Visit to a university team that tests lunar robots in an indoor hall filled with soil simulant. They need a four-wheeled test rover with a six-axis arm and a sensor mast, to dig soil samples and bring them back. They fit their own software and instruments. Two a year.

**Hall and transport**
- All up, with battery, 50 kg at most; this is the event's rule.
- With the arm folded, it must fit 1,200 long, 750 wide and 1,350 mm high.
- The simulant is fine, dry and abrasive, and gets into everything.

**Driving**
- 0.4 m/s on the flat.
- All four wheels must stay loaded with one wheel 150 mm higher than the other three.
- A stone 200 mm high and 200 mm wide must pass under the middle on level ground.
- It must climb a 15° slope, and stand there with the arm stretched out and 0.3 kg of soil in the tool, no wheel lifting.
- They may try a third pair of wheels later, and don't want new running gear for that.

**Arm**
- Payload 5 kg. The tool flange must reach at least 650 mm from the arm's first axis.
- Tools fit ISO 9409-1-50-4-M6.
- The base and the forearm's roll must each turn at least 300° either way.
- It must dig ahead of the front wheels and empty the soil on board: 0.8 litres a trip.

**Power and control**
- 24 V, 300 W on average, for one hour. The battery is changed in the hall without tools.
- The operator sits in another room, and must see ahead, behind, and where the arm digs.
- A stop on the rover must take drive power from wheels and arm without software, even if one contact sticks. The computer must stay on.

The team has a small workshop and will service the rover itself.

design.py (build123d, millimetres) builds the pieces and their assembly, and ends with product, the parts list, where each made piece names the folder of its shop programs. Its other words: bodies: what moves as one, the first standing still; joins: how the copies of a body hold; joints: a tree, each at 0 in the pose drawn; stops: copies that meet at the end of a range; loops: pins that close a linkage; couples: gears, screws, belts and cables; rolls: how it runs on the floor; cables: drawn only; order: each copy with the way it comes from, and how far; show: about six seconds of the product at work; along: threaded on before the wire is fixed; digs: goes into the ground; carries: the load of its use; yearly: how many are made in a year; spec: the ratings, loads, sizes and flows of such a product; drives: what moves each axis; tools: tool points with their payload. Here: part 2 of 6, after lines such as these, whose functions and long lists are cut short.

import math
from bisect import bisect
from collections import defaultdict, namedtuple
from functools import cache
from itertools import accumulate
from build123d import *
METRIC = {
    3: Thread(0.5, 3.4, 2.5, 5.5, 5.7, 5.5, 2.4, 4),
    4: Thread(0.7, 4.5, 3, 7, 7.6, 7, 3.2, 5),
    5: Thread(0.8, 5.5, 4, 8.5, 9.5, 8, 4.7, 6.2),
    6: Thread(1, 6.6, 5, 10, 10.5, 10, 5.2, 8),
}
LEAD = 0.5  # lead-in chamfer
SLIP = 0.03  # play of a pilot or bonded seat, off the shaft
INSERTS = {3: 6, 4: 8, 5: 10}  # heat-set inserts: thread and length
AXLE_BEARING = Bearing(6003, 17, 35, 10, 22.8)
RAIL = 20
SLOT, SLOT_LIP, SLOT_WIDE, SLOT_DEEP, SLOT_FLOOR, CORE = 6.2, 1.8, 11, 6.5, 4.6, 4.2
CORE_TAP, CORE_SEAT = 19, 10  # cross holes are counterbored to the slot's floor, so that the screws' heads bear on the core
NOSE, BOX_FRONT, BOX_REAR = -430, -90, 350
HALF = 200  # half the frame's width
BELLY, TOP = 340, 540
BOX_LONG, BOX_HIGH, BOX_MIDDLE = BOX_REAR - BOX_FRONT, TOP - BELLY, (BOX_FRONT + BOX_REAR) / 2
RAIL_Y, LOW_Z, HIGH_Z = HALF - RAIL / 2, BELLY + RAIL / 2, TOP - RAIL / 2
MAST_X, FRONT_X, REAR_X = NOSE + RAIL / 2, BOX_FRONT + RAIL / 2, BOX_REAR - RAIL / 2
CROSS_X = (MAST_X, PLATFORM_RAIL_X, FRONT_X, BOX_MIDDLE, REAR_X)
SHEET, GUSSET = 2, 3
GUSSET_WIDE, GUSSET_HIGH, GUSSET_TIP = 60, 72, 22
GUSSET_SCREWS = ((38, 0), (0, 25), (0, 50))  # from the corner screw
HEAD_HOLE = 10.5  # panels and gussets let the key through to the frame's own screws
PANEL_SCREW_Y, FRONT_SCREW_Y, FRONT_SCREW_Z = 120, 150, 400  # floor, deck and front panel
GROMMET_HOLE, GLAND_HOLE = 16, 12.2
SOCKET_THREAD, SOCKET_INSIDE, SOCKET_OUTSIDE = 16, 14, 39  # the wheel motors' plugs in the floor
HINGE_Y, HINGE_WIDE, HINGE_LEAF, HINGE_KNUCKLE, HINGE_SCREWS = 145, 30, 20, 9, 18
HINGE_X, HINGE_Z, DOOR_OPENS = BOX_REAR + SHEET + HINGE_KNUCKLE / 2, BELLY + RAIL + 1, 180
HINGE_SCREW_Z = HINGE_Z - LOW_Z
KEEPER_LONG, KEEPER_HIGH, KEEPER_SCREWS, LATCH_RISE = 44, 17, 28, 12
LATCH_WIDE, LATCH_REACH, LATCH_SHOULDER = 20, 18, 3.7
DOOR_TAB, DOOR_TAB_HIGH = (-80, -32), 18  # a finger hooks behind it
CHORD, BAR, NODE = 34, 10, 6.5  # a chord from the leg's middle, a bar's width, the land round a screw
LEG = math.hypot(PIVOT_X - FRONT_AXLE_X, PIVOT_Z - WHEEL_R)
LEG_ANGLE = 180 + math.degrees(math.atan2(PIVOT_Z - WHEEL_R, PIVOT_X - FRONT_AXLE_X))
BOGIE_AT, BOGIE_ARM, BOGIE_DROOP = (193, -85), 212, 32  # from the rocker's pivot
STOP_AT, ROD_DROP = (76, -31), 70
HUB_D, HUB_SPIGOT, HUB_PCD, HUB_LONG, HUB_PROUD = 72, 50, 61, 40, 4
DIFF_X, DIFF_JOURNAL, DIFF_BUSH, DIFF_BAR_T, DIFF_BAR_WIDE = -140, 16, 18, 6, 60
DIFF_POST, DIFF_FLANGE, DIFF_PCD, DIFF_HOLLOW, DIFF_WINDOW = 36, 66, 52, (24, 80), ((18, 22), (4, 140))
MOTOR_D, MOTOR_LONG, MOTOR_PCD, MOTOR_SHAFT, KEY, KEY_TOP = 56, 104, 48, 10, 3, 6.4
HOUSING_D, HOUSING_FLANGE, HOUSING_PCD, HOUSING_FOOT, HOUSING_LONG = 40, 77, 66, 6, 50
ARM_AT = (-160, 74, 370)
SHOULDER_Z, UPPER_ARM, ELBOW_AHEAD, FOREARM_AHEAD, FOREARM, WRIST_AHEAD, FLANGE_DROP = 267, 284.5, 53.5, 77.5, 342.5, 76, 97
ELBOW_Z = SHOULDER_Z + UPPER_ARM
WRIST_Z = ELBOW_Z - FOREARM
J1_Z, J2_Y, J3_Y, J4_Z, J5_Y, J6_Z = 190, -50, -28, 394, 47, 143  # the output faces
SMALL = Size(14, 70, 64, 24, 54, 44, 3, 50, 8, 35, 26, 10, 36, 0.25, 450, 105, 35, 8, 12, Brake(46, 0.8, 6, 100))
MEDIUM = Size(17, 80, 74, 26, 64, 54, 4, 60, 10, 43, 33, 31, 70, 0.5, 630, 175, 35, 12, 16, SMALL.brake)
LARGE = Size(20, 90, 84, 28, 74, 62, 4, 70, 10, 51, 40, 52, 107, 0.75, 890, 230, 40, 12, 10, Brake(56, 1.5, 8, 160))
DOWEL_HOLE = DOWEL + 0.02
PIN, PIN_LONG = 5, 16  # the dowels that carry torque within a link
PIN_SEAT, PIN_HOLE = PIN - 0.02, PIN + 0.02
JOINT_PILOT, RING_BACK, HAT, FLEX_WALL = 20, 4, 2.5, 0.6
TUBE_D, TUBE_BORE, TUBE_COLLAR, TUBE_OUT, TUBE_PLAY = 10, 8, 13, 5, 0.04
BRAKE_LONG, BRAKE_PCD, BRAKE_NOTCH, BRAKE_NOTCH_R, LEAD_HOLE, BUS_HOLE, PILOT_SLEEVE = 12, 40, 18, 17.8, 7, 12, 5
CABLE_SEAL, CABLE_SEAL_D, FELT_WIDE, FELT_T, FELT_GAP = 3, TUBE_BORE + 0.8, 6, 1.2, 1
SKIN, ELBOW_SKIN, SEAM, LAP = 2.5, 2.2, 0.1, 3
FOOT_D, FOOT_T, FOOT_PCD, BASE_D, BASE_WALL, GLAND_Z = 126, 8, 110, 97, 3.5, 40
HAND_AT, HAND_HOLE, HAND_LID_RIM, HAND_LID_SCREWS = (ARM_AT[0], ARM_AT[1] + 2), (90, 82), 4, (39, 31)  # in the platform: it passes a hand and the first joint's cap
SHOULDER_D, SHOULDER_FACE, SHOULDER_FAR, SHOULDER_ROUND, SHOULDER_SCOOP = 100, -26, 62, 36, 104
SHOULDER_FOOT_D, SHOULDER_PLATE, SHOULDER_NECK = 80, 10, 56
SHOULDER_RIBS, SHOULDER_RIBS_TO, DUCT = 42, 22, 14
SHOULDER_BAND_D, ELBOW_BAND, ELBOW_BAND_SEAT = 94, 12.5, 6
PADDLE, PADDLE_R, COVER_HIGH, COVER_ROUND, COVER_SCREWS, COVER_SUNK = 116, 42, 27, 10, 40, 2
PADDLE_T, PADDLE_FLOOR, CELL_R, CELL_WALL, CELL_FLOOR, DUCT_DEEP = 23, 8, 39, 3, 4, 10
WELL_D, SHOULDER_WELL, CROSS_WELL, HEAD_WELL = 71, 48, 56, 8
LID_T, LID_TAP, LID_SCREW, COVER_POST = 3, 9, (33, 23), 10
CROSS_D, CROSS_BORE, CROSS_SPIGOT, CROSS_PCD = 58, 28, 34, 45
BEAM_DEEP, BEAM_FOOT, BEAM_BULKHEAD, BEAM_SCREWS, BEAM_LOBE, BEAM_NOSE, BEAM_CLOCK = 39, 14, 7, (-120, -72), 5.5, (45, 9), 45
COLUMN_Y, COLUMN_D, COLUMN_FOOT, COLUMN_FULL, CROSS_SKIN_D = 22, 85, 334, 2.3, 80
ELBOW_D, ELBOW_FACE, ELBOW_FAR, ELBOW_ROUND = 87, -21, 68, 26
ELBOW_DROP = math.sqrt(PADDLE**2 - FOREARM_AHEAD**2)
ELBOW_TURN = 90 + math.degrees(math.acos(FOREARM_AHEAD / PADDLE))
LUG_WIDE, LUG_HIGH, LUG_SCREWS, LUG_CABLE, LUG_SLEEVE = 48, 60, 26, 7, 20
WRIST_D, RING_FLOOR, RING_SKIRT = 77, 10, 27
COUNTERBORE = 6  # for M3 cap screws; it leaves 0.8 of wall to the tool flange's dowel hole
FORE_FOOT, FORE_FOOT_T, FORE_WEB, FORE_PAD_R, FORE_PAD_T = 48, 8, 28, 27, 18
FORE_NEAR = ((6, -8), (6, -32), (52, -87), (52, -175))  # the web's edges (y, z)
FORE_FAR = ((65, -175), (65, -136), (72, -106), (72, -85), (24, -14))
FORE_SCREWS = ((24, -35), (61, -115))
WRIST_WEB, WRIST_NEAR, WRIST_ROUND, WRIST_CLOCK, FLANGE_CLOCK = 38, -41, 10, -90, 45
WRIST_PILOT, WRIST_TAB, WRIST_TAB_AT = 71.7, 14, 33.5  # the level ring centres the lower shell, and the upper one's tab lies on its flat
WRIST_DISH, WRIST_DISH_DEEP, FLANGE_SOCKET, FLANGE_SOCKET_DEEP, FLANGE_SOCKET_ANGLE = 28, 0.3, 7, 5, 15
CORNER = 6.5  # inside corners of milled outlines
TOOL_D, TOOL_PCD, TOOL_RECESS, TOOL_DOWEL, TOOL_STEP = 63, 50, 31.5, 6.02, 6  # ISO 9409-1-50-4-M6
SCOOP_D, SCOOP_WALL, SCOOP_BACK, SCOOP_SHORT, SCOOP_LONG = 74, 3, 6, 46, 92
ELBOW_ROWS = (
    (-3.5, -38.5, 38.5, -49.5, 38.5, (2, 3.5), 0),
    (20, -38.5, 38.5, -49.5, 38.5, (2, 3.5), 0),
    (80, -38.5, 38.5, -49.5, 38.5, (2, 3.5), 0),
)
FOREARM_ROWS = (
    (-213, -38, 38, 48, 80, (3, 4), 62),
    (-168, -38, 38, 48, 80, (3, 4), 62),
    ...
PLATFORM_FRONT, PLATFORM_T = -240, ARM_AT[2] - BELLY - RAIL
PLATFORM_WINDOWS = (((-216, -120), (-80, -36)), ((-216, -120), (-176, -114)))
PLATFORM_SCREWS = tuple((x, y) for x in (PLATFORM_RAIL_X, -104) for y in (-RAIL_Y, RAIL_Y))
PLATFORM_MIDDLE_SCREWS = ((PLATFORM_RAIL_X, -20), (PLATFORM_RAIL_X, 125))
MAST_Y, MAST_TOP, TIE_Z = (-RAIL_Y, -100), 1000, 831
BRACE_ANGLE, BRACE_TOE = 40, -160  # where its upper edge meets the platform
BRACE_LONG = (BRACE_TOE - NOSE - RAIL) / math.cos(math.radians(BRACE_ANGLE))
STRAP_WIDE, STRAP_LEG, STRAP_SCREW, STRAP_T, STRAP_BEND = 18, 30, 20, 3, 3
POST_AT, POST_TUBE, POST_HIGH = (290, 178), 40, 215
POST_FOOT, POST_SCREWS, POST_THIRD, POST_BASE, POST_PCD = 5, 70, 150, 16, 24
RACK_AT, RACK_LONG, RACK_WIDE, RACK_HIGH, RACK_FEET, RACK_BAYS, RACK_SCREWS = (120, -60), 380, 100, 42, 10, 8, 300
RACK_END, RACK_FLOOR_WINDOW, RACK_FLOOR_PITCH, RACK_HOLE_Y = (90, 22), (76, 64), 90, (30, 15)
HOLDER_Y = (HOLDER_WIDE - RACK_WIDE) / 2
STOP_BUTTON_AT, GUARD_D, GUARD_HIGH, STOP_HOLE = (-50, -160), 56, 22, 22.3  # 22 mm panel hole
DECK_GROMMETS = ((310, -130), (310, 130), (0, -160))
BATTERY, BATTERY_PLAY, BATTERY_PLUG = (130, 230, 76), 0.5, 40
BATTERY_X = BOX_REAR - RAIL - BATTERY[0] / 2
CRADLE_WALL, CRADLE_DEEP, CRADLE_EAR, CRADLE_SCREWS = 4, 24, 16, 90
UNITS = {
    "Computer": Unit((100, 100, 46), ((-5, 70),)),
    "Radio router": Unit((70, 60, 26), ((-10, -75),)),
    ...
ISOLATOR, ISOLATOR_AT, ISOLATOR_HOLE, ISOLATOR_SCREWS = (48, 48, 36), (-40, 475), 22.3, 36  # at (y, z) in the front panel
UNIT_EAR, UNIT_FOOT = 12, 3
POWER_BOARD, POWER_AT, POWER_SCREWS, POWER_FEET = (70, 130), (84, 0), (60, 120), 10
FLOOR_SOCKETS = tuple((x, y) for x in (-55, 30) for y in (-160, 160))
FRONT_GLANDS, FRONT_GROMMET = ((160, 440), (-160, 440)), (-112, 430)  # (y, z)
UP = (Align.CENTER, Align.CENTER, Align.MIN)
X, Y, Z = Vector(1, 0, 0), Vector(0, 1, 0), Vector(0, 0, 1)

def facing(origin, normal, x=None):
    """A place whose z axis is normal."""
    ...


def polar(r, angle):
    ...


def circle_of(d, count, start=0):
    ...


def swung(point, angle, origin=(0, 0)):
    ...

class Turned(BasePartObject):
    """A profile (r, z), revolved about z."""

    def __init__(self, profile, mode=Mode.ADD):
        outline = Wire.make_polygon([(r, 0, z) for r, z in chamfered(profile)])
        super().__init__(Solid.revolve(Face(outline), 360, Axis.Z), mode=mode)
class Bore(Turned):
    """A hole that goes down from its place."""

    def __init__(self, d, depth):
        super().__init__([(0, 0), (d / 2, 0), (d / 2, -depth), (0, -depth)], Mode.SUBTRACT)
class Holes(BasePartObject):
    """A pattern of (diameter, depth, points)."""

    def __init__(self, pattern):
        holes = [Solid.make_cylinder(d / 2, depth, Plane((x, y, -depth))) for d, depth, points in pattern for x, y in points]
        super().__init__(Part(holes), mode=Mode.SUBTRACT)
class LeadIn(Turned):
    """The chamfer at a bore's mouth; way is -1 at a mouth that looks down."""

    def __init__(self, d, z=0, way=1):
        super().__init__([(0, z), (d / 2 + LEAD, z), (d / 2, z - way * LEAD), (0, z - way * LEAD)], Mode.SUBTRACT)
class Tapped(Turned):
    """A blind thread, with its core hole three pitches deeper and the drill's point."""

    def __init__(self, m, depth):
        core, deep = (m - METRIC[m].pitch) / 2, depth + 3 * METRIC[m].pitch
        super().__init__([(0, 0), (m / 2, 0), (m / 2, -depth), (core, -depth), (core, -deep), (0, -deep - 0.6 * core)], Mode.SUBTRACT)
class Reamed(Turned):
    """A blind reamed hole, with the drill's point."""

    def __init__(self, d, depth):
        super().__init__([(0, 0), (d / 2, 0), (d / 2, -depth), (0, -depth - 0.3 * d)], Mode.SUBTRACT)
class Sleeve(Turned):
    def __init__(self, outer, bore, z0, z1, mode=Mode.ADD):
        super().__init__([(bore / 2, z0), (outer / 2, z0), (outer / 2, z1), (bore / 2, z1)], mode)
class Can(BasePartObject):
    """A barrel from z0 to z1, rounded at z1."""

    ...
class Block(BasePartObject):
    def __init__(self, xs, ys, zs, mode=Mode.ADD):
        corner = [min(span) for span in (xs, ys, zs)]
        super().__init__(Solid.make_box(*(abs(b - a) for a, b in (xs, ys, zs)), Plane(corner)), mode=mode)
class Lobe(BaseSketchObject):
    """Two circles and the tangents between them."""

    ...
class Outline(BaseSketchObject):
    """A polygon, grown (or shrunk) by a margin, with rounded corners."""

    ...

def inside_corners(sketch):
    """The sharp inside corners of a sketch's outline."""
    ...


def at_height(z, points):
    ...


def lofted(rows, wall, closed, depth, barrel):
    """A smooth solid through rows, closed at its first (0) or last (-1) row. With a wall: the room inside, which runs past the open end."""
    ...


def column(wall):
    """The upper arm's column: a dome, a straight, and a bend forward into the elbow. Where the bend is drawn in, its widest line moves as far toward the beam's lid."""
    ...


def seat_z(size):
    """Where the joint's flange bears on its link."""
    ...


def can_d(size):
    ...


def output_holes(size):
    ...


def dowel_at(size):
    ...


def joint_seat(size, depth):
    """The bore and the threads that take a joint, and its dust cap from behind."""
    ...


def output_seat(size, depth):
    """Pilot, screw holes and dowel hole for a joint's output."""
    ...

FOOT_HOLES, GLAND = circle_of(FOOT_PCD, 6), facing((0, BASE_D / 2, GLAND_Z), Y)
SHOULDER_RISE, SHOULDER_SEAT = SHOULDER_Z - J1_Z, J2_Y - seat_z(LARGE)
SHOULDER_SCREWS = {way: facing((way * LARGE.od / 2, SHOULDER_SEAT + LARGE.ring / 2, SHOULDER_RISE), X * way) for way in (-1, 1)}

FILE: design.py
def shoulder_web(wide):
    """It rises from the foot to the second joint's axis."""
    with BuildSketch() as web:
        Rectangle(wide, SHOULDER_RISE, align=(Align.CENTER, Align.MIN))
        Rectangle(wide + 2 * CORNER, SHOULDER_PLATE + CORNER, align=(Align.CENTER, Align.MIN))
        with Locations(*[(way * (wide / 2 + CORNER), SHOULDER_PLATE + CORNER) for way in (-1, 1)]):
            Circle(CORNER, mode=Mode.SUBTRACT)
    return web.sketch


def make_shoulder_bracket():
    """On the first joint's output; its ring holds the second joint, and two deep ribs, with the cable between them, keep its neck from twisting."""
    with BuildPart() as bracket:
        Sleeve(SHOULDER_FOOT_D, 0, 0, SHOULDER_PLATE)
        with BuildSketch(Plane.XZ.offset(-SHOULDER_SEAT)) as ring:
            add(shoulder_web(SHOULDER_NECK))
            with Locations((0, SHOULDER_RISE)):
                Circle(LARGE.od / 2)
            fillet(inside_corners(ring), CORNER)
        extrude(amount=-LARGE.ring)
        with BuildSketch(Plane.XZ.offset(-SHOULDER_SEAT)):
            add(shoulder_web(SHOULDER_RIBS))
            with Locations((0, SHOULDER_RISE)):
                Circle(LARGE.od / 2, mode=Mode.SUBTRACT)
            Lobe((0, SHOULDER_PLATE + DUCT / 2 + 1), DUCT / 2, (0, SHOULDER_RISE), DUCT / 2, Mode.SUBTRACT)
        extrude(amount=SHOULDER_SEAT - SHOULDER_RIBS_TO)
        with Locations(facing((0, SHOULDER_SEAT, SHOULDER_RISE), -Y)):
            Holes(joint_seat(LARGE, LARGE.ring))
            LeadIn(can_d(LARGE))
        with Locations((0, 0, SHOULDER_PLATE + 1)):
            Holes(output_seat(LARGE, SHOULDER_PLATE + 1)[1:])
        Sleeve(9, 0, 0, SHOULDER_PLATE + DUCT / 2, Mode.SUBTRACT)
        Sleeve(JOINT_PILOT, 0, 0, TUBE_OUT + 1, Mode.SUBTRACT)
        LeadIn(JOINT_PILOT, way=-1)
        with Locations(*SHOULDER_SCREWS.values()):
            Bore(3, 8)
    return bracket.part


def band_profile(d, size, wide, play):
    bore = size.od / 2 + play
    return [(bore, 0, 0.3), (d / 2, 0, LEAD), (d / 2, wide, LEAD), (bore, wide, 0.3)]


SHOULDER_BAND = SHOULDER_FACE - 0.2 - J2_Y - 1
BANDS = {"Shoulder band": band_profile(SHOULDER_BAND_D, LARGE, SHOULDER_BAND, SLIP), "Elbow band": band_profile(ELBOW_D, MEDIUM, ELBOW_BAND, FELT_GAP)}


def make_band(name):
    """A bright ring over a reducer's screw heads and its running gap."""
    with BuildPart() as band:
        Turned(BANDS[name])
    return band.part


PADDLE_ENDS = [(0, 0), (0, PADDLE)]
COVER_HOLES = [(way * COVER_SCREWS / 2, PADDLE / 2) for way in (-1, 1)]
LID_HOLES = [(way * LID_SCREW[0], y) for way in (-1, 1) for y in (LID_SCREW[1], PADDLE - LID_SCREW[1])]
CROSS_HOLES, CROSS_PINS = circle_of(CROSS_PCD, 4, 45), circle_of(CROSS_PCD, 2)


def oval(r):
    with BuildSketch() as outline:
        Lobe(PADDLE_ENDS[0], r, PADDLE_ENDS[1], r)
    return outline.sketch


def paddle(wells):
    """The oval tray of the upper arm and of the elbow: two hubs, with a well in each, and a cell between them. The cable passes along the duct."""
    with BuildPart() as tray:
        extrude(oval(PADDLE_R), CELL_FLOOR)
        extrude(oval(CELL_R), PADDLE_T)
        with BuildSketch(Plane.XY.offset(CELL_FLOOR)) as cell:
            Rectangle(2 * (CELL_R - CELL_WALL), PADDLE, align=(Align.CENTER, Align.MIN))
            with Locations(*PADDLE_ENDS):
                Circle(CELL_R, mode=Mode.SUBTRACT)
            fillet(cell.vertices().filter_by(lambda v: abs(v.X) > DUCT), CORNER)
        extrude(amount=PADDLE_T, mode=Mode.SUBTRACT)
        Block((-DUCT / 2, DUCT / 2), (0, PADDLE), (PADDLE_T - DUCT_DEEP, PADDLE_T), Mode.SUBTRACT)
        with Locations((0, 0, PADDLE_T)):
            Holes([(d, PADDLE_T - PADDLE_FLOOR, [end]) for d, end in zip(wells, PADDLE_ENDS)])
        with at_height(PADDLE_T, LID_HOLES):
            Tapped(4, LID_TAP)
        with at_height(CELL_FLOOR, COVER_HOLES):
            Bore(METRIC[3].clear, CELL_FLOOR)
        with at_height(COVER_SUNK, COVER_HOLES):
            Bore(6, COVER_SUNK)
    return tray.part


def make_paddle_lid():
    return plate(oval(CELL_R), LID_T, [(WELL_D, PADDLE_ENDS), (COVER_POST + 1, COVER_HOLES), (METRIC[4].clear, LID_HOLES)])


def make_upper_arm_plate():
    with BuildPart() as plate:
        add(paddle((SHOULDER_WELL, CROSS_WELL)))
        with Locations((0, 0, PADDLE_T)):
            Holes(output_seat(LARGE, PADDLE_T))
            Holes([(HEAD_WELL, PADDLE_T - PADDLE_FLOOR, output_holes(LARGE))])
        with Locations((0, PADDLE, PADDLE_FLOOR)):
            Holes([(CROSS_SPIGOT, PADDLE_FLOOR, [(0, 0)]), (METRIC[5].clear, PADDLE_FLOOR, CROSS_HOLES), (PIN_HOLE, PADDLE_FLOOR, CROSS_PINS)])
            LeadIn(CROSS_SPIGOT, -PADDLE_FLOOR, -1)
        LeadIn(JOINT_PILOT, way=-1)
    return plate.part


BEAM_Y = J3_Y - seat_z(MEDIUM)
CROSS_LONG, CROSS_AT = BEAM_Y - J2_Y, (ELBOW_AHEAD, PADDLE - UPPER_ARM)


def cross_tube_profile():
    r, spigot, bore = CROSS_D / 2, (CROSS_SPIGOT - SLIP) / 2, CROSS_BORE / 2
    return [(bore, -3, LEAD), (spigot, -3, LEAD), (spigot, 0), (r, 0, LEAD), (r, CROSS_LONG, LEAD), (spigot, CROSS_LONG), (spigot, CROSS_LONG + 3, LEAD), (bore, CROSS_LONG + 3, LEAD)]


CROSS_SEATS = [facing((x, y, z), Z * way) for z, way in ((0, -1), (CROSS_LONG, 1)) for x, y in CROSS_PINS]


def make_cross_tube():
    with BuildPart() as tube:
        Turned(cross_tube_profile())
        with at_height(CROSS_LONG, CROSS_HOLES):
            Bore(METRIC[5].clear, CROSS_LONG)
        with Locations(*CROSS_SEATS):
            Reamed(PIN_SEAT, PIN_LONG / 2 + 2)
    return tube.part


BEAM_LOBES = [(ELBOW_AHEAD + way * (CROSS_D / 2 - BEAM_LOBE), y) for y in BEAM_SCREWS for way in (-1, 1)]
BEAM_SEATS = [facing((ELBOW_AHEAD + way * CROSS_D / 2, y, -MEDIUM.ring / 2), X * way) for y in BEAM_SCREWS for way in (-1, 1)]
BEAM_LID_HOLES = [*BEAM_LOBES, BEAM_NOSE]


def sharp_corners(sketch):
    edges = sketch.edges()
    tangents = lambda v: [e.tangent_at(t) for e in edges for t in (0, 1) if (e.position_at(t) - Vector(v)).length < 1e-4]
    return [v for v in sketch.vertices() if len(t := tangents(v)) == 2 and abs(t[0].dot(t[1])) < 0.99]


def beam_run(wall):
    """Up from the cross tube's axis, and round the column's bend."""
    near, far = ELBOW_AHEAD - CROSS_D / 2 + wall, ELBOW_AHEAD + CROSS_D / 2 - wall
    with BuildSketch() as run:
        with Locations((0, -ELBOW_AHEAD)):
            Circle(far)
        add(panel((near, far), (-ELBOW_AHEAD, far), 0), mode=Mode.INTERSECT)
        add(panel((near, far), (CROSS_AT[1], -ELBOW_AHEAD), 0))
    return run.sketch


def beam_box():
    """The box's outline, which stands clear of the third joint's dust cap."""
    with BuildSketch() as outline:
        add(beam_run(0))
        with Locations(CROSS_AT):
            Circle(CROSS_D / 2)
        Circle(MEDIUM.od / 2 + 1, mode=Mode.SUBTRACT)
        fillet(sharp_corners(outline), 1)
    return outline.sketch


def make_upper_arm_beam():
    """A deep tray from the cross tube to the ring that holds the third joint, with a bulkhead at each end."""
    with BuildPart() as beam:
        with BuildSketch() as outline:
            add(beam_run(0))
            Circle(MEDIUM.od / 2)
            with Locations(CROSS_AT):
                Circle(CROSS_D / 2)
            fillet(inside_corners(outline), CORNER)
        extrude(amount=-MEDIUM.ring)
        extrude(beam_box(), -BEAM_DEEP)
        with BuildSketch(Plane.XY.offset(-CELL_WALL)) as cell:
            add(beam_run(CELL_WALL))
            Circle(MEDIUM.od / 2 + 1 + BEAM_BULKHEAD, mode=Mode.SUBTRACT)
            with Locations(CROSS_AT):
                Circle(CROSS_D / 2, mode=Mode.SUBTRACT)
            with Locations(*BEAM_LOBES):
                Circle(BEAM_LOBE, mode=Mode.SUBTRACT)
            fillet(sharp_corners(cell), CORNER)
        extrude(amount=-BEAM_DEEP, mode=Mode.SUBTRACT)
        with Locations(Rot(0, 0, BEAM_CLOCK)):
            Holes(joint_seat(MEDIUM, MEDIUM.ring))
        LeadIn(can_d(MEDIUM))
        with Locations(CROSS_AT):
            Sleeve(CROSS_D - 2 * CELL_WALL, 0, -BEAM_DEEP, -BEAM_FOOT, Mode.SUBTRACT)
            Holes([(CROSS_SPIGOT, BEAM_FOOT, [(0, 0)]), (5, BEAM_FOOT, CROSS_HOLES), (PIN_HOLE, BEAM_FOOT, CROSS_PINS)])
            LeadIn(CROSS_SPIGOT)
        with Locations(*BEAM_SEATS):
            Tapped(3, 7)
        with Locations(*[facing((x, y, -BEAM_DEEP), -Z) for x, y in BEAM_LID_HOLES]):
            Tapped(4, LID_TAP)
    return beam.part


def make_beam_lid():
    return plate(beam_box(), LID_T, [(CROSS_SPIGOT, [CROSS_AT]), (METRIC[4].clear, BEAM_LID_HOLES)])


ELBOW_BOSS = J3_Y - J2_Y
ELBOW_SEAT = J4_Z - seat_z(SMALL)
LUG_Z = ELBOW_Z - ELBOW_DROP - ELBOW_SEAT
LUG_HOLES = [(i * LUG_SCREWS / 2, k * LUG_SCREWS / 2) for i in (-1, 1) for k in (-1, 1)]
LUG_PINS = circle_of(LUG_SCREWS, 2)
ELBOW_SCREWS = [facing((way * SMALL.od / 2, 0, SMALL.ring / 2), X * way) for way in (-1, 1)]


def make_elbow_plate():
    with BuildPart() as plate:
        Sleeve(MEDIUM.od + 2 * (FELT_GAP - SLIP), 0, 0, ELBOW_BAND_SEAT)
        Sleeve(2 * PADDLE_R - 0.4, 0, ELBOW_BAND_SEAT, ELBOW_BOSS)
        with Locations((0, 0, ELBOW_BOSS)):
            add(paddle((WELL_D, WELL_D)))
        Sleeve(WELL_D, 0, PADDLE_FLOOR, ELBOW_BOSS + PADDLE_T, Mode.SUBTRACT)
        with Locations((0, 0, PADDLE_FLOOR)):
            Holes(output_seat(MEDIUM, PADDLE_FLOOR))
        LeadIn(JOINT_PILOT, way=-1)
        with Locations(Pos(0, PADDLE, ELBOW_BOSS + PADDLE_FLOOR) * Rot(0, 0, -ELBOW_TURN)):
            Holes([(METRIC[5].clear, PADDLE_FLOOR, LUG_HOLES), (PIN_HOLE, PADDLE_FLOOR, LUG_PINS), (BUS_HOLE, PADDLE_FLOOR, [(0, LUG_CABLE)])])
    return plate.part


def elbow_outline(margin):
    with BuildSketch() as outline:
        Circle(SMALL.od / 2 + margin)
        Rectangle(LUG_WIDE + 2 * margin, margin - J2_Y, align=(Align.CENTER, Align.MAX))
        fillet(inside_corners(outline), CORNER - margin)
    return outline.sketch


def make_elbow_bracket():
    """On the elbow plate; its ring holds the fourth joint, and its lug fills the room beside that joint's dust cap."""
    with BuildPart() as bracket:
        extrude(elbow_outline(0), SMALL.ring)
        with BuildSketch() as lug:
            Rectangle(LUG_WIDE, -J2_Y, align=(Align.CENTER, Align.MAX))
            Circle(SMALL.od / 2 + 0.5, mode=Mode.SUBTRACT)
            fillet(lug.vertices().group_by(Axis.Y)[-1], 1)
        extrude(amount=LUG_HIGH)
        with Locations(facing((0, 0, 0), -Z)):
            Holes(joint_seat(SMALL, SMALL.ring))
            LeadIn(can_d(SMALL))
        with Locations(facing((0, J2_Y, LUG_Z), -Y)):
            Holes([(5, -J2_Y, LUG_HOLES), (PIN_SEAT, -J2_Y, LUG_PINS), (BUS_HOLE, -J2_Y, [(0, LUG_CABLE)])])
        with Locations(*ELBOW_SCREWS):
            Bore(3, 8)
    return bracket.part


RING_HOLES = output_holes(SMALL)[::3]  # two screws hold the ring, and four pass through it
THROUGH_HOLES = [p for p in output_holes(SMALL) if p not in RING_HOLES]


def joint_ring_profile():
    r, room = WRIST_D / 2, SMALL.od / 2 + 1
    return [(JOINT_PILOT / 2, 0, LEAD), (room, 0), (room, -RING_SKIRT, LEAD), (r, -RING_SKIRT, LEAD), (r, RING_FLOOR, LEAD), (JOINT_PILOT / 2, RING_FLOOR, LEAD)]


def make_joint_ring():
    with BuildPart() as ring:
        Turned(joint_ring_profile())
        with Locations((0, 0, RING_FLOOR)):
            Holes(output_seat(SMALL, RING_FLOOR)[1:])
            Holes([(COUNTERBORE, 4, RING_HOLES)])
    return ring.part


FORE_TOP = J4_Z - RING_FLOOR
FORE_DROP, FORE_CABLE = WRIST_Z - FORE_TOP, Pos(0, -3, 0)
QUARTER = Rot(0, 0, 90)  # the fourth and sixth joints stand a quarter turn round


def make_forearm_beam():
    """From the fourth joint's ring to the fifth joint's output."""
    with BuildPart() as beam:
        Block((-FORE_FOOT / 2, FORE_FOOT / 2), (-FORE_FOOT / 2, FORE_FOOT / 2), (-FORE_FOOT_T, 0))
        with BuildSketch(Plane.YZ) as web:
            Outline([*FORE_NEAR, *FORE_FAR, (FORE_FOOT / 2, 0), (-FORE_FOOT / 2, 0), (-FORE_FOOT / 2, -FORE_FOOT_T)])
            fillet(web.vertices().filter_by(lambda v: FORE_DROP < v.Y < -FORE_FOOT_T), 16)
            fillet(web.vertices().sort_by_distance(FORE_NEAR[0])[0], CORNER)
        extrude(amount=FORE_WEB / 2, both=True)
        with BuildSketch(Plane.XZ.offset(-J5_Y - FORE_PAD_T)) as pad:
            with Locations((0, FORE_DROP)):
                Circle(FORE_PAD_R)
                Rectangle(FORE_WEB, 2 * FORE_PAD_R, align=(Align.CENTER, Align.MIN))
            fillet(inside_corners(pad), CORNER)
        extrude(amount=J5_Y + FORE_PAD_T - FORE_NEAR[-1][0])
        with Locations(facing((0, J5_Y, FORE_DROP), Y)):
            Sleeve(2 * FORE_PAD_R - 1, 0, 0, FORE_PAD_T)
            with Locations((0, 0, FORE_PAD_T)):
                Holes(output_seat(SMALL, FORE_PAD_T))
            LeadIn(JOINT_PILOT, way=-1)
        with Locations(facing((0, 0, -FORE_FOOT_T), -Z) * QUARTER):
            Holes([(METRIC[3].clear, FORE_FOOT_T, THROUGH_HOLES), (DOWEL_HOLE, FORE_FOOT_T, [dowel_at(SMALL)])])
        with Locations(FORE_CABLE):
            Bore(BUS_HOLE, FORE_FOOT_T + CORNER)
        with Locations(*[facing((FORE_WEB / 2, y, z), X) for y, z in FORE_SCREWS]):
            Bore(3, FORE_WEB)
    return beam.part


WRIST_SEAT, FLANGE_SEAT = J5_Y + seat_z(SMALL), J6_Z - seat_z(SMALL) - WRIST_Z
WRIST_SCREWS = {way: facing((0, WRIST_SEAT - SMALL.ring / 2, way * SMALL.od / 2), Z * way) for way in (-1, 1)}
NOSE_SCREW = facing((-WRIST_AHEAD - WRIST_TAB_AT, 0, FLANGE_SEAT + SMALL.ring / 2), -X)


def make_wrist_bracket():
    """Two rings at right angles, for the fifth and the sixth joint."""
    r, back, top = SMALL.od / 2, WRIST_SEAT - SMALL.ring, FLANGE_SEAT + SMALL.ring
    with BuildPart() as bracket:
        with BuildSketch(Plane.XZ.offset(-WRIST_SEAT)) as upright:
            Circle(r)
            Outline([(0, FLANGE_SEAT), (0, 0), polar(r, 150), (-WRIST_WEB, 0), (-WRIST_WEB, top), (-WRIST_WEB - 8, top), (-WRIST_WEB - 8, FLANGE_SEAT)])
            fillet(upright.vertices().sort_by_distance((-WRIST_WEB, top))[0], CORNER)
        extrude(amount=SMALL.ring)
        with BuildSketch(Plane.XY.offset(FLANGE_SEAT)) as level:
            with Locations((-WRIST_AHEAD, 0)):
                Circle(WRIST_PILOT / 2)
            add(panel((-WRIST_AHEAD, -r + 5), (back, WRIST_SEAT), 0))
            fillet(inside_corners(level), CORNER)
            add(panel((-WRIST_AHEAD - WRIST_TAB_AT, 0), (-WRIST_D, WRIST_D), 0), mode=Mode.INTERSECT)
        extrude(amount=SMALL.ring)
        with Locations(facing((0, WRIST_SEAT, 0), Y) * Rot(0, 0, WRIST_CLOCK)):
            Holes(joint_seat(SMALL, SMALL.ring))
            LeadIn(can_d(SMALL))
        with Locations(facing((-WRIST_AHEAD, 0, FLANGE_SEAT), -Z) * QUARTER * Rot(0, 0, FLANGE_CLOCK)):
            Holes(joint_seat(SMALL, SMALL.ring))
            LeadIn(can_d(SMALL))
        with Locations(*WRIST_SCREWS.values(), NOSE_SCREW):
            Bore(3, 8)
    return bracket.part


TOOL_T = J6_Z - RING_FLOOR - WRIST_Z + FLANGE_DROP
TOOL_HOLES, TOOL_PIN = circle_of(TOOL_PCD, 4), polar(TOOL_PCD / 2, 135)
TOOL_SOCKET = Rot(0, 0, FLANGE_SOCKET_ANGLE) * facing((WRIST_D / 2, 0, (TOOL_T - TOOL_STEP) / 2), X)  # a blind seat, as the scoop needs no lead


def tool_flange_profile():
    pilot, step = (JOINT_PILOT - SLIP) / 2, TOOL_T - TOOL_STEP
    return [
        (6, -3), (pilot, -3, LEAD), (pilot, 0), (WRIST_D / 2, 0, LEAD), (WRIST_D / 2, step, 1), (TOOL_D / 2, step), (TOOL_D / 2, TOOL_T, LEAD),
        (TOOL_RECESS / 2, TOOL_T, LEAD), (TOOL_RECESS / 2, step), (6, step),
    ]


def make_tool_flange():
    with BuildPart() as flange:
        Turned(tool_flange_profile())
        with Locations((0, 0, TOOL_T)):
            Holes([(METRIC[3].clear, TOOL_T, THROUGH_HOLES), (DOWEL_HOLE, TOOL_T, [dowel_at(SMALL)]), (6, TOOL_T, TOOL_HOLES), (TOOL_DOWEL, TOOL_T, [TOOL_PIN])])
            Holes([(COUNTERBORE, TOOL_T - FORE_FOOT_T, THROUGH_HOLES)])
        with Locations(TOOL_SOCKET):
            Turned([(0, 0), (FLANGE_SOCKET / 2, 0), (FLANGE_SOCKET / 2, -FLANGE_SOCKET_DEEP), (0, -FLANGE_SOCKET_DEEP - 0.3 * FLANGE_SOCKET)], Mode.SUBTRACT)
    return flange.part


def make_scoop():
    with BuildPart() as scoop:
        Turned([(0, -4), (TOOL_RECESS / 2 - 0.15, -4, LEAD), (TOOL_RECESS / 2 - 0.15, 0), (SCOOP_D / 2, 0, 2), (SCOOP_D / 2, SCOOP_LONG),
                (SCOOP_D / 2 - 1, SCOOP_LONG), (SCOOP_D / 2 - SCOOP_WALL, SCOOP_LONG - 12), (SCOOP_D / 2 - SCOOP_WALL, SCOOP_BACK), (0, SCOOP_BACK)])
        with BuildSketch(Plane.YZ):
            Outline([(SCOOP_D, SCOOP_SHORT), (0, SCOOP_SHORT), (-SCOOP_D / 2 + 6, SCOOP_LONG + 1), (SCOOP_D, SCOOP_LONG + 1)])
        extrude(amount=SCOOP_D, both=True, mode=Mode.SUBTRACT)
        with at_height(SCOOP_BACK, TOOL_HOLES):
            Bore(METRIC[6].clear, SCOOP_BACK)
    return scoop.part


# ================================================================ Arm skin
class ScrewSeat(BasePartObject):
    """The well for a cover screw, grip above the metal that it goes into."""

    def __init__(self, grip):
        well = Solid.make_cylinder(3.2, 30, Plane.XY.offset(grip)).fuse(Solid.make_cylinder(METRIC[3].clear / 2, grip + 4, Plane.XY.offset(-3)))
        super().__init__(well, mode=Mode.SUBTRACT)


def boss(place, long):
    return place * Solid.make_cylinder(5, long + 1, Plane.XY.offset(-1))


def half_shell(skin, form, side, way):
    """One side of a skin. form(wall) is the link's body less that wall, and side(margin) the room on the seam's first side, grown by that margin.
    The second half keeps the inner half of the wall beyond the seam, as a tongue; the first one has the rebate for it."""
    with BuildPart() as shell:
        add(skin)
        if way < 0:
            add(side(-SEAM), mode=Mode.INTERSECT)
            add(form(SKIN / 2 - SEAM) - side(-LAP - 2 * SEAM), mode=Mode.SUBTRACT)
        else:
            add(side(SEAM) - form(SKIN / 2 + SEAM), mode=Mode.SUBTRACT)
            add(side(-LAP), mode=Mode.SUBTRACT)
    return shell.part


def before(axis):
    """The first side of a seam that lies across an axis, through the origin."""
    return lambda margin: facing(axis * margin, -axis) * Solid.make_cylinder(300, 150)

SHOULDER_BARREL = facing((0, 0, SHOULDER_RISE), Y)


@cache
def shoulder_form(wall):
    with BuildPart() as form:
        Sleeve(BASE_D - 2 * wall, 0, seat_z(LARGE) + 0.5 - wall, SHOULDER_RISE)
        with Locations(SHOULDER_BARREL):
            Can(SHOULDER_D - 2 * wall, J2_Y, SHOULDER_FAR - wall, SHOULDER_ROUND - wall)
            Sleeve(SHOULDER_SCOOP + 2 * wall, 0, J2_Y, SHOULDER_FACE + wall, Mode.SUBTRACT)
    return form.part


@cache
def shoulder_skin():
    with BuildPart() as skin:
        add(shoulder_form(0) - shoulder_form(SKIN))
        add([boss(place, 4) for place in SHOULDER_SCREWS.values()])
        with Locations(SHOULDER_BARREL):
            Sleeve(SHOULDER_D - SKIN, 0, SHOULDER_FACE + 1, SHOULDER_FACE + FELT_WIDE)
            Sleeve(LARGE.od + 2 * FELT_GAP, 0, J2_Y, SHOULDER_FACE + FELT_WIDE, Mode.SUBTRACT)
            Sleeve(LARGE.od, 0, J2_Y, 10, Mode.SUBTRACT)
        with Locations(*SHOULDER_SCREWS.values()):
            ScrewSeat(3)
    return skin.part


def make_shoulder_shell(way):
    return half_shell(shoulder_skin(), shoulder_form, before(X), way)


BEAM_PLACE = facing((-ELBOW_AHEAD, BEAM_Y, ELBOW_Z), -Y)
COLUMN_SEATS, COLUMN_GRIP = [BEAM_PLACE * seat for seat in BEAM_SEATS], 6


@cache
def upper_arm_form(wall):
    with BuildPart() as form:
        add(column(wall))
        with Locations(facing((-ELBOW_AHEAD, 0, ELBOW_Z), Y)):
            Can(ELBOW_D - 2 * wall, ELBOW_FACE - wall, ELBOW_FAR - wall, ELBOW_ROUND - wall)
        with Locations(facing((0, 0, SHOULDER_Z + PADDLE), Y, Z)):
            Sleeve(CROSS_SKIN_D - 2 * wall, 0, J2_Y + 2 * SEAM - wall, COLUMN_Y - 3)
    return form.part


@cache
def upper_arm_skin():
    with BuildPart() as skin:
        add(upper_arm_form(0))
        add(upper_arm_form(SKIN) - [boss(place * Pos(0, 0, 1), 30) for place in COLUMN_SEATS], mode=Mode.SUBTRACT)
        Block((-ELBOW_AHEAD, -ELBOW_AHEAD / 2), (BEAM_Y - 1, BEAM_Y + MEDIUM.ring + 2), (ELBOW_Z - MEDIUM.od / 2 - 0.5, ELBOW_Z), Mode.SUBTRACT)  # the beam's ring passes here
        with Locations(*COLUMN_SEATS):
            ScrewSeat(COLUMN_GRIP)
    return skin.part


def column_front(margin):
    """The seam runs up the column and round its bend."""
    seam = [(0, SHOULDER_Z), (0, ELBOW_Z - ELBOW_AHEAD), (-ELBOW_AHEAD, ELBOW_Z - MEDIUM.od / 2 + SKIN), (-ELBOW_AHEAD, ELBOW_Z + 60)]
    with BuildPart() as side:
        with BuildSketch(Plane.XZ):
            Outline([*seam, (-150, ELBOW_Z + 60), (-150, SHOULDER_Z)], margin)
        extrude(amount=100, both=True)
    return side.part


def before_beam(margin):
    """The inside of the bend, where it lies before the beam and its lid."""
    with BuildPart() as room:
        Block((-ELBOW_D, -ELBOW_AHEAD / 2), (BEAM_Y - 1 - margin, BEAM_Y + BEAM_DEEP + LID_T + 1 + margin), (ELBOW_Z - ELBOW_AHEAD, ELBOW_Z))
    return room.part


def make_upper_arm_shell(way):
    """Inside the bend the wall runs along the way that the halves close, so the seam is a butt there, and steps round the beam."""
    with BuildPart() as shell:
        add(half_shell(upper_arm_skin(), upper_arm_form, lambda margin: column_front(margin) + before_beam(0), way))
        if way > 0:
            add(before_beam(2 * SEAM), mode=Mode.SUBTRACT)
            with BuildPart(mode=Mode.SUBTRACT):
                add(column_front(SEAM))
                Block((-ELBOW_AHEAD - 2 * LAP, -COLUMN_D / 2 + 3 * LAP), (-COLUMN_D, COLUMN_D), (ELBOW_Z - ELBOW_AHEAD, ELBOW_Z), Mode.INTERSECT)
    return shell.part


def make_paddle_cover():
    """Its skirt laps over the tray's wall. Its two screws come from behind the tray, into inserts."""
    with BuildPart() as cover:
        for wall, rounding, mode in ((0, COVER_ROUND, Mode.ADD), (SKIN, 4, Mode.SUBTRACT)):
            with BuildPart(mode=mode) as body:
                extrude(oval(PADDLE_R - wall), COVER_HIGH - wall)
                fillet(body.edges().group_by(Axis.Z)[-1], rounding)
        with Locations(*COVER_HOLES):
            Cylinder(COVER_POST / 2, COVER_HIGH - 1, align=UP)
            Sleeve(4, 0, 0, INSERTS[3] + 1.5, Mode.SUBTRACT)
    return cover.part


def make_elbow_shell():
    """Its floor closes round the felt on the fourth joint."""
    form, bottom = lambda wall: lofted(ELBOW_ROWS, wall, -1, WRIST_D / 2, (True, False)), ELBOW_ROWS[0][0]
    with BuildPart() as shell:
        add(form(0))
        add(form(ELBOW_SKIN) - before(Z)(0) - [boss(place, 10) for place in ELBOW_SCREWS], mode=Mode.SUBTRACT)
        extrude(elbow_outline(2 * SEAM), bottom, mode=Mode.SUBTRACT)
        Sleeve(SMALL.od + 2 * FELT_GAP, 0, bottom, 0, Mode.SUBTRACT)
        Sleeve(SMALL.od + 0.1, 0, bottom, SMALL.ring + 5, Mode.SUBTRACT)
        Block((-LUG_WIDE / 2 - 2 * SEAM, LUG_WIDE / 2 + 2 * SEAM), (J2_Y - 1, -20), (bottom, LUG_HIGH + 2 * SEAM), Mode.SUBTRACT)
        with Locations(*ELBOW_SCREWS):
            ScrewSeat(2)
    return shell.part


FORE_SEATS = {way: [facing((way * FORE_WEB / 2, y, z), X * way) for y, z in FORE_SCREWS] for way in (-1, 1)}


def forearm_form(wall):
    return lofted(FOREARM_ROWS, wall, 0, 38, (True, True))


@cache
def forearm_skin():
    seats = FORE_SEATS[-1] + FORE_SEATS[1]
    with BuildPart() as skin:
        add(forearm_form(0))
        add(forearm_form(SKIN) - [boss(place * Pos(0, 0, 1), 40) for place in seats], mode=Mode.SUBTRACT)
        with Locations(facing((0, J5_Y, FORE_DROP), Y)):
            Sleeve(2 * FORE_PAD_R - 1 + 2 * SEAM, 0, 0, 8, Mode.SUBTRACT)
            Sleeve(2 * FORE_PAD_R + 1, 0, FORE_NEAR[-1][0] - J5_Y - 0.5, 8, Mode.SUBTRACT)
        with Locations(*seats):
            ScrewSeat(COLUMN_GRIP)
    return skin.part


def make_forearm_shell(way):
    return half_shell(forearm_skin(), forearm_form, before(X), way)


@cache
def wrist_form(wall):
    r = WRIST_D / 2
    with BuildPart() as form:
        with BuildSketch(Plane.YZ):
            RectangleRounded(WRIST_D - 1 - 2 * wall, WRIST_D - 1 - 2 * wall, WRIST_ROUND + 1 - wall)
        extrude(amount=-WRIST_AHEAD)
        with Locations((-WRIST_AHEAD, 0)):
            Can(WRIST_D - 2 * wall, -r - wall, r - wall, WRIST_ROUND - wall)
        with Locations(facing((0, 0, 0), Y)):
            Can(WRIST_D - 2 * wall, J5_Y + wall, WRIST_NEAR + wall, WRIST_ROUND - wall)
    return form.part


NOSE_GRIP = WRIST_D / 2 - WRIST_TAB_AT - 1


@cache
def wrist_skin():
    """Its two bosses are saddles on the fifth joint's ring."""
    with BuildPart() as skin:
        add(wrist_form(0) - wrist_form(SKIN))
        with Locations(facing((0, WRIST_NEAR, 0), -Y)):
            Bore(WRIST_DISH, WRIST_DISH_DEEP)
        add([boss(place, 2.2) for place in WRIST_SCREWS.values()])
        with Locations(facing((0, WRIST_SEAT, 0), Y)):
            Sleeve(SMALL.od, 0, -SMALL.ring, 0, Mode.SUBTRACT)
        Block((-SMALL.od / 2, 0), (WRIST_SEAT - SMALL.ring, WRIST_SEAT), (FLANGE_SEAT, 0), Mode.SUBTRACT)  # the web's underside is flat
        with Locations(*WRIST_SCREWS.values()):
            ScrewSeat(2)
    return skin.part


def make_wrist_shell(way):
    """A screw at the nose passes through the lower half and the upper half's tab, into the level ring."""
    room, across = WRIST_D - 2 * SKIN, (-WRIST_TAB / 2, WRIST_TAB / 2)
    with BuildPart() as shell:
        add(half_shell(wrist_skin(), wrist_form, before(Z), way))
        if way > 0:
            with BuildPart(), Locations((-WRIST_AHEAD, 0)):
                Sleeve(room, 0, FLANGE_SEAT + 1, 0)
                Sleeve(room + 1, 0, -LAP, 3 * LAP)
                Block((-WRIST_D, -WRIST_TAB_AT), across, (FLANGE_SEAT, 3 * LAP), Mode.INTERSECT)
        with Locations(NOSE_SCREW):
            ScrewSeat(NOSE_GRIP)
    return shell.part


# ================================================================ Frame
def rail_section():
    """The profile's outline: four T-slots round a core."""
    h = RAIL / 2
    flank = [(SLOT / 2, h), (SLOT / 2, h - SLOT_LIP), (SLOT_WIDE / 2, h - SLOT_LIP), (SLOT_WIDE / 2, h - SLOT_DEEP + (SLOT_WIDE - SLOT_FLOOR) / 2), (SLOT_FLOOR / 2, h - SLOT_DEEP)]
    side = [(h, h - 1), (h - 1, h), *flank, *[(-x, y) for x, y in flank[::-1]]]
    return [swung(p, 90 * k) for k in range(4) for p in side]


def rail(length, holes=(), tapped=False):
    with BuildPart() as bar:
        with BuildSketch():
            Outline(rail_section())
            Circle(CORE / 2, mode=Mode.SUBTRACT)
        extrude(amount=length)
        for z in holes:
            with Locations(facing((RAIL / 2, 0, z), X)):
                Bore(METRIC[5].clear, RAIL)
                Bore(CORE_SEAT, SLOT_DEEP)
        if tapped:
            with Locations(facing((0, 0, 0), -Z), (0, 0, length)):
                Bore(5, CORE_TAP)
    return bar.part


def make_side_rail():
    return rail(BOX_REAR - NOSE, [x - NOSE for x in CROSS_X])


def make_top_rail():
    return rail(BOX_LONG, [FRONT_X - BOX_FRONT, REAR_X - BOX_FRONT])


def make_cross_rail():
    return rail(2 * (HALF - RAIL), tapped=True)


def make_pillar():
    return rail(BOX_HIGH - 2 * RAIL)


def make_mast_upright():
    return rail(MAST_TOP - BELLY - RAIL, [TIE_Z - BELLY - RAIL])


def make_mast_tie():
    return rail(MAST_Y[1] - MAST_Y[0] - RAIL, tapped=True)


def make_mast_brace():
    slope = math.tan(math.radians(BRACE_ANGLE))
    with BuildPart() as brace:
        add(rail(BRACE_LONG))
        with BuildSketch(Plane.XZ):
            Outline([(RAIL, -RAIL / 2 * slope), (RAIL, BRACE_LONG + RAIL / 2 / slope), (-RAIL, BRACE_LONG - 1.5 * RAIL / slope), (-RAIL, 1.5 * RAIL * slope)])
        extrude(amount=RAIL, both=True, mode=Mode.INTERSECT)
    return brace.part


def make_strap(angle):
    """A bent strip in the open corner between a brace and what it meets."""
    with BuildPart() as strap:
        with BuildSketch(Plane.XZ) as side:
            tip, up = Vector(polar(STRAP_LEG, angle)), Vector(polar(STRAP_T, angle + 90))
            knee = (-STRAP_T * math.tan(math.radians(angle / 2)), STRAP_T)
            Outline([(-STRAP_LEG, 0), (0, 0), tip, tip + up, knee, (-STRAP_LEG, STRAP_T)])
            fillet(side.vertices().sort_by_distance((0, 0))[0], STRAP_BEND + STRAP_T)
            fillet(side.vertices().sort_by_distance(knee)[0], STRAP_BEND)
        extrude(amount=STRAP_WIDE / 2, both=True)
        with Locations(Pos(-STRAP_SCREW, 0, STRAP_T), Rot(0, -angle, 0) * Pos(STRAP_SCREW, 0, STRAP_T)):
            Bore(METRIC[5].clear, STRAP_T)
    return strap.part


def plate(outline, thickness, holes):
    """A flat piece: its outline, and holes as (diameter, points)."""
    with BuildPart() as flat:
        extrude(outline, thickness)
        with Locations((0, 0, thickness)):
            Holes([(d, thickness, points) for d, points in holes])
    return flat.part


def panel(xs, ys, rounding=2):
    with BuildSketch() as outline:
        Outline([(xs[0], ys[0]), (xs[1], ys[0]), (xs[1], ys[1]), (xs[0], ys[1])], 0, rounding)
    return outline.sketch


def make_gusset():
    edge = -RAIL / 2
    with BuildSketch() as outline:
        Outline([(0, 0), (GUSSET_WIDE, 0), (GUSSET_WIDE, GUSSET_TIP), (GUSSET_TIP, GUSSET_HIGH), (0, GUSSET_HIGH)], 0, 2)
    return plate(Pos(edge, edge) * outline.sketch, GUSSET, [(METRIC[5].clear, GUSSET_SCREWS), (HEAD_HOLE, [(0, 0)])])


CORNERS = [(x, z, i, k) for x, i in ((FRONT_X, 1), (REAR_X, -1)) for z, k in ((LOW_Z, 1), (HIGH_Z, -1))]
FRONT_SCREWS = [(s * y, z) for s in (-1, 1) for y, z in ((RAIL_Y, FRONT_SCREW_Z), (FRONT_SCREW_Y, HIGH_Z))]
FLOOR_SCREWS = [(BOX_MIDDLE + i * PANEL_SCREW_Y, s * RAIL_Y) for i in (-1, 1) for s in (-1, 1)]
DECK_SCREWS = [(FRONT_X, -PANEL_SCREW_Y / 5), (FRONT_X, PANEL_SCREW_Y), (BOX_MIDDLE - 70, -RAIL_Y), (BOX_MIDDLE - 70, RAIL_Y)]
POST_HOLES = {s: [(POST_AT[0] + i * POST_SCREWS / 2, s * RAIL_Y) for i in (-1, 1)] + [(REAR_X, s * POST_THIRD)] for s in (-1, 1)}
KEEPER_HOLES = [(REAR_X, s * KEEPER_SCREWS / 2) for s in (-1, 1)]
RACK_HOLES = [(i * RACK_SCREWS / 2, middle + s * y) for i, middle, y in zip((-1, 1), (0, HOLDER_Y), RACK_HOLE_Y) for s in (-1, 1)]
HINGE_HOLES = [s * HINGE_Y + i * HINGE_SCREWS / 2 for s in (-1, 1) for i in (-1, 1)]
CRADLE_HOLES = {s: [(BATTERY_X + i * CRADLE_SCREWS / 2, s * (BATTERY[1] / 2 + CRADLE_WALL + CRADLE_EAR / 2)) for i in (-1, 1)] for s in (-1, 1)}
BRACKET_SCREW = 12
BRACKET_HOLES = [(x + i * (RAIL / 2 + BRACKET_SCREW), s * RAIL_Y) for x, i in ((FRONT_X, 1), (REAR_X, -1)) for s in (-1, 1)]
ISOLATOR_HOLES = [(s * ISOLATOR_SCREWS / 2, 0) for s in (-1, 1)]
POWER_HOLES = [(i * POWER_SCREWS[0] / 2, s * POWER_SCREWS[1] / 2) for i in (-1, 1) for s in (-1, 1)]


def shifted(points, by):
    return [(x + by[0], y + by[1]) for x, y in points]


def ear_holes(unit):
    return [(0, s * (unit.size[1] + UNIT_EAR) / 2) for s in (-1, 1)]


def make_side_panel():
    holes = [(x + i * a, z + k * b) for x, z, i, k in CORNERS for a, b in GUSSET_SCREWS]
    heads = [(x, z) for x, z, i, k in CORNERS] + [(BOX_MIDDLE, LOW_Z)]
    return plate(panel((BOX_FRONT, BOX_REAR), (BELLY, TOP)), SHEET, [(METRIC[5].clear, holes), (HEAD_HOLE, heads)])


def make_front_panel():
    holes = [(METRIC[5].clear, FRONT_SCREWS), (GLAND_HOLE, FRONT_GLANDS), (GROMMET_HOLE, [FRONT_GROMMET]), (ISOLATOR_HOLE, [ISOLATOR_AT]), (METRIC[4].clear, shifted(ISOLATOR_HOLES, ISOLATOR_AT))]
    return plate(panel((-HALF, HALF), (BELLY + RAIL, TOP)), SHEET, holes)


def make_door():
    (near, far), edge, low, tab = DOOR_TAB, HALF + SHEET, HINGE_Z + 1, TOP + DOOR_TAB_HIGH
    with BuildSketch() as outline:
        Outline([(-edge, low), (edge, low), (edge, TOP), (far, TOP), (far, tab), (near + DOOR_TAB_HIGH, tab), (near, TOP), (-edge, TOP)], 0, 2)
    return plate(outline.sketch, SHEET, [(METRIC[4].clear, [(y, HINGE_Z + HINGE_SCREW_Z) for y in HINGE_HOLES])])


def make_sill():
    return plate(panel((-HALF - SHEET, HALF + SHEET), (BELLY, HINGE_Z - 1)), SHEET, [(METRIC[5].clear, [(y, LOW_Z) for y in HINGE_HOLES])])


def make_floor():
    with BuildSketch() as outline:
        add(panel((BOX_FRONT + 0.5, BOX_REAR - 0.5), (-HALF + 0.5, HALF - 0.5)))
        with Locations(*[(x, s * HALF) for x in (BOX_FRONT, BOX_REAR) for s in (-1, 1)]):
            RectangleRounded(2 * RAIL + 2, 2 * RAIL + 2, 1, mode=Mode.SUBTRACT)
    ears = [p for unit in UNITS.values() for at in unit.at for p in shifted(ear_holes(unit), at)]
    holes = [(METRIC[5].clear, FLOOR_SCREWS + BRACKET_HOLES), (METRIC[4].clear, ears + CRADLE_HOLES[-1] + CRADLE_HOLES[1]), (METRIC[3].clear, shifted(POWER_HOLES, POWER_AT)), (SOCKET_THREAD + 0.2, FLOOR_SOCKETS)]
    return plate(outline.sketch, SHEET, holes)


def make_deck():
    holes = [(METRIC[5].clear, DECK_SCREWS + POST_HOLES[-1] + POST_HOLES[1] + KEEPER_HOLES), (METRIC[4].clear, shifted(RACK_HOLES, RACK_AT)), (GROMMET_HOLE, DECK_GROMMETS), (STOP_HOLE, [STOP_BUTTON_AT])]
    return plate(panel((BOX_FRONT, BOX_REAR), (-HALF, HALF)), SHEET, holes)


DIFF_HOLES = circle_of(DIFF_PCD, 4, 45)
STRAP_HOLES = [(BRACE_TOE + STRAP_SCREW, y) for y in MAST_Y]
HAND_LID_HOLES = [(i * HAND_LID_SCREWS[0], k * HAND_LID_SCREWS[1]) for i in (-1, 1) for k in (-1, 1)]


def make_arm_platform():
    with BuildSketch() as outline:
        add(panel((PLATFORM_FRONT, BOX_FRONT - SHEET - 2), (-HALF, HALF), 5))
        add([panel(*window, 12) for window in PLATFORM_WINDOWS], mode=Mode.SUBTRACT)
        with Locations(HAND_AT):
            SlotOverall(*HAND_HOLE, mode=Mode.SUBTRACT)
    tapped = shifted(FOOT_HOLES, ARM_AT) + shifted(DIFF_HOLES, (DIFF_X, 0)) + STRAP_HOLES
    return plate(outline.sketch, PLATFORM_T, [(METRIC[5].clear, PLATFORM_SCREWS + PLATFORM_MIDDLE_SCREWS), (5, tapped), (4, shifted(HAND_LID_HOLES, HAND_AT))])


def make_hand_hole_lid():
    """It shuts the arm's base from below, against dust."""
    with BuildSketch() as outline:
        SlotOverall(*(size + 2 * HAND_LID_RIM for size in HAND_HOLE))
        RectangleRounded(*(2 * (at + NODE) for at in HAND_LID_SCREWS), NODE)
        with Locations((DIFF_X - HAND_AT[0], -HAND_AT[1])):
            Circle(DIFF_FLANGE / 2 + 0.5, mode=Mode.SUBTRACT)
    return plate(outline.sketch, SHEET, [(METRIC[4].clear, HAND_LID_HOLES)])


def make_latch_keeper():
    with BuildPart() as keeper:
        Block((-RAIL / 2 + 2, RAIL / 2 + 2), (-KEEPER_LONG / 2, KEEPER_LONG / 2), (0, KEEPER_HIGH))
        with at_height(KEEPER_HIGH, [(0, y) for x, y in KEEPER_HOLES]):
            Bore(METRIC[5].clear, KEEPER_HIGH)
        with Locations(facing((RAIL / 2 + 2, 0, LATCH_RISE), X)):
            Tapped(4, 10)
    return keeper.part


def make_turn_button():
    with BuildSketch() as outline:
        Lobe((0, -LATCH_REACH), LATCH_WIDE / 2, (0, LATCH_REACH / 2), LATCH_WIDE / 2 - 2)
    return plate(outline.sketch, GUSSET, [(5.3, [(0, 0)])])


# ================================================================ Rockers and bogies
def on_leg(along, up):
    return swung((along, -up), LEG_ANGLE)


def on_bogie(along, up, way):
    x, z = swung((along, up), -BOGIE_DROOP)
    return (way * x, z)


def lattice(corners, windows, screws, land):
    with BuildSketch() as outline:
        Outline(corners, NODE, NODE)
        for window in windows:
            Outline(window, -BAR / 2, 3, Mode.SUBTRACT)
        with Locations(*screws):
            Circle(land)
    return outline.sketch


def drive_holes(centre, angle, outer):
    """A wheel drive's station: the inner plate passes the motor, the outer one carries it."""
    at = lambda points: [swung(p, angle, centre) for p in points]
    bolts = at([(i * CHORD, k * CHORD) for i in (-1, 1) for k in (-1, 1)])
    if outer:
        return [(AXLE_BEARING.outer + 0.3, [centre]), (METRIC[4].clear, at(MOTOR_HOLES)), (4, at(HOUSING_HOLES)), (5, bolts)]
    return [(MOTOR_D + 0.6, [centre]), (METRIC[5].clear, bolts)]


MOTOR_HOLES, HOUSING_HOLES, HUB_HOLES = circle_of(MOTOR_PCD, 4), circle_of(HOUSING_PCD, 4, 45), circle_of(HUB_PCD, 4, 45)
T1, T2, T3, T4, T5 = (on_leg(u, CHORD) for u in (78, 180, 275, LEG - CHORD, LEG + CHORD))
B1, B2, B3, B4, B5 = (on_leg(u, -CHORD) for u in (83, 172, 290, LEG - CHORD, LEG + CHORD))
ROCKER_SPACERS = [T2, T3, B2]
ROCKER_POSTS, STUD_AT = [(-STOP_AT[0], STOP_AT[1]), STOP_AT], (0, -ROD_DROP)
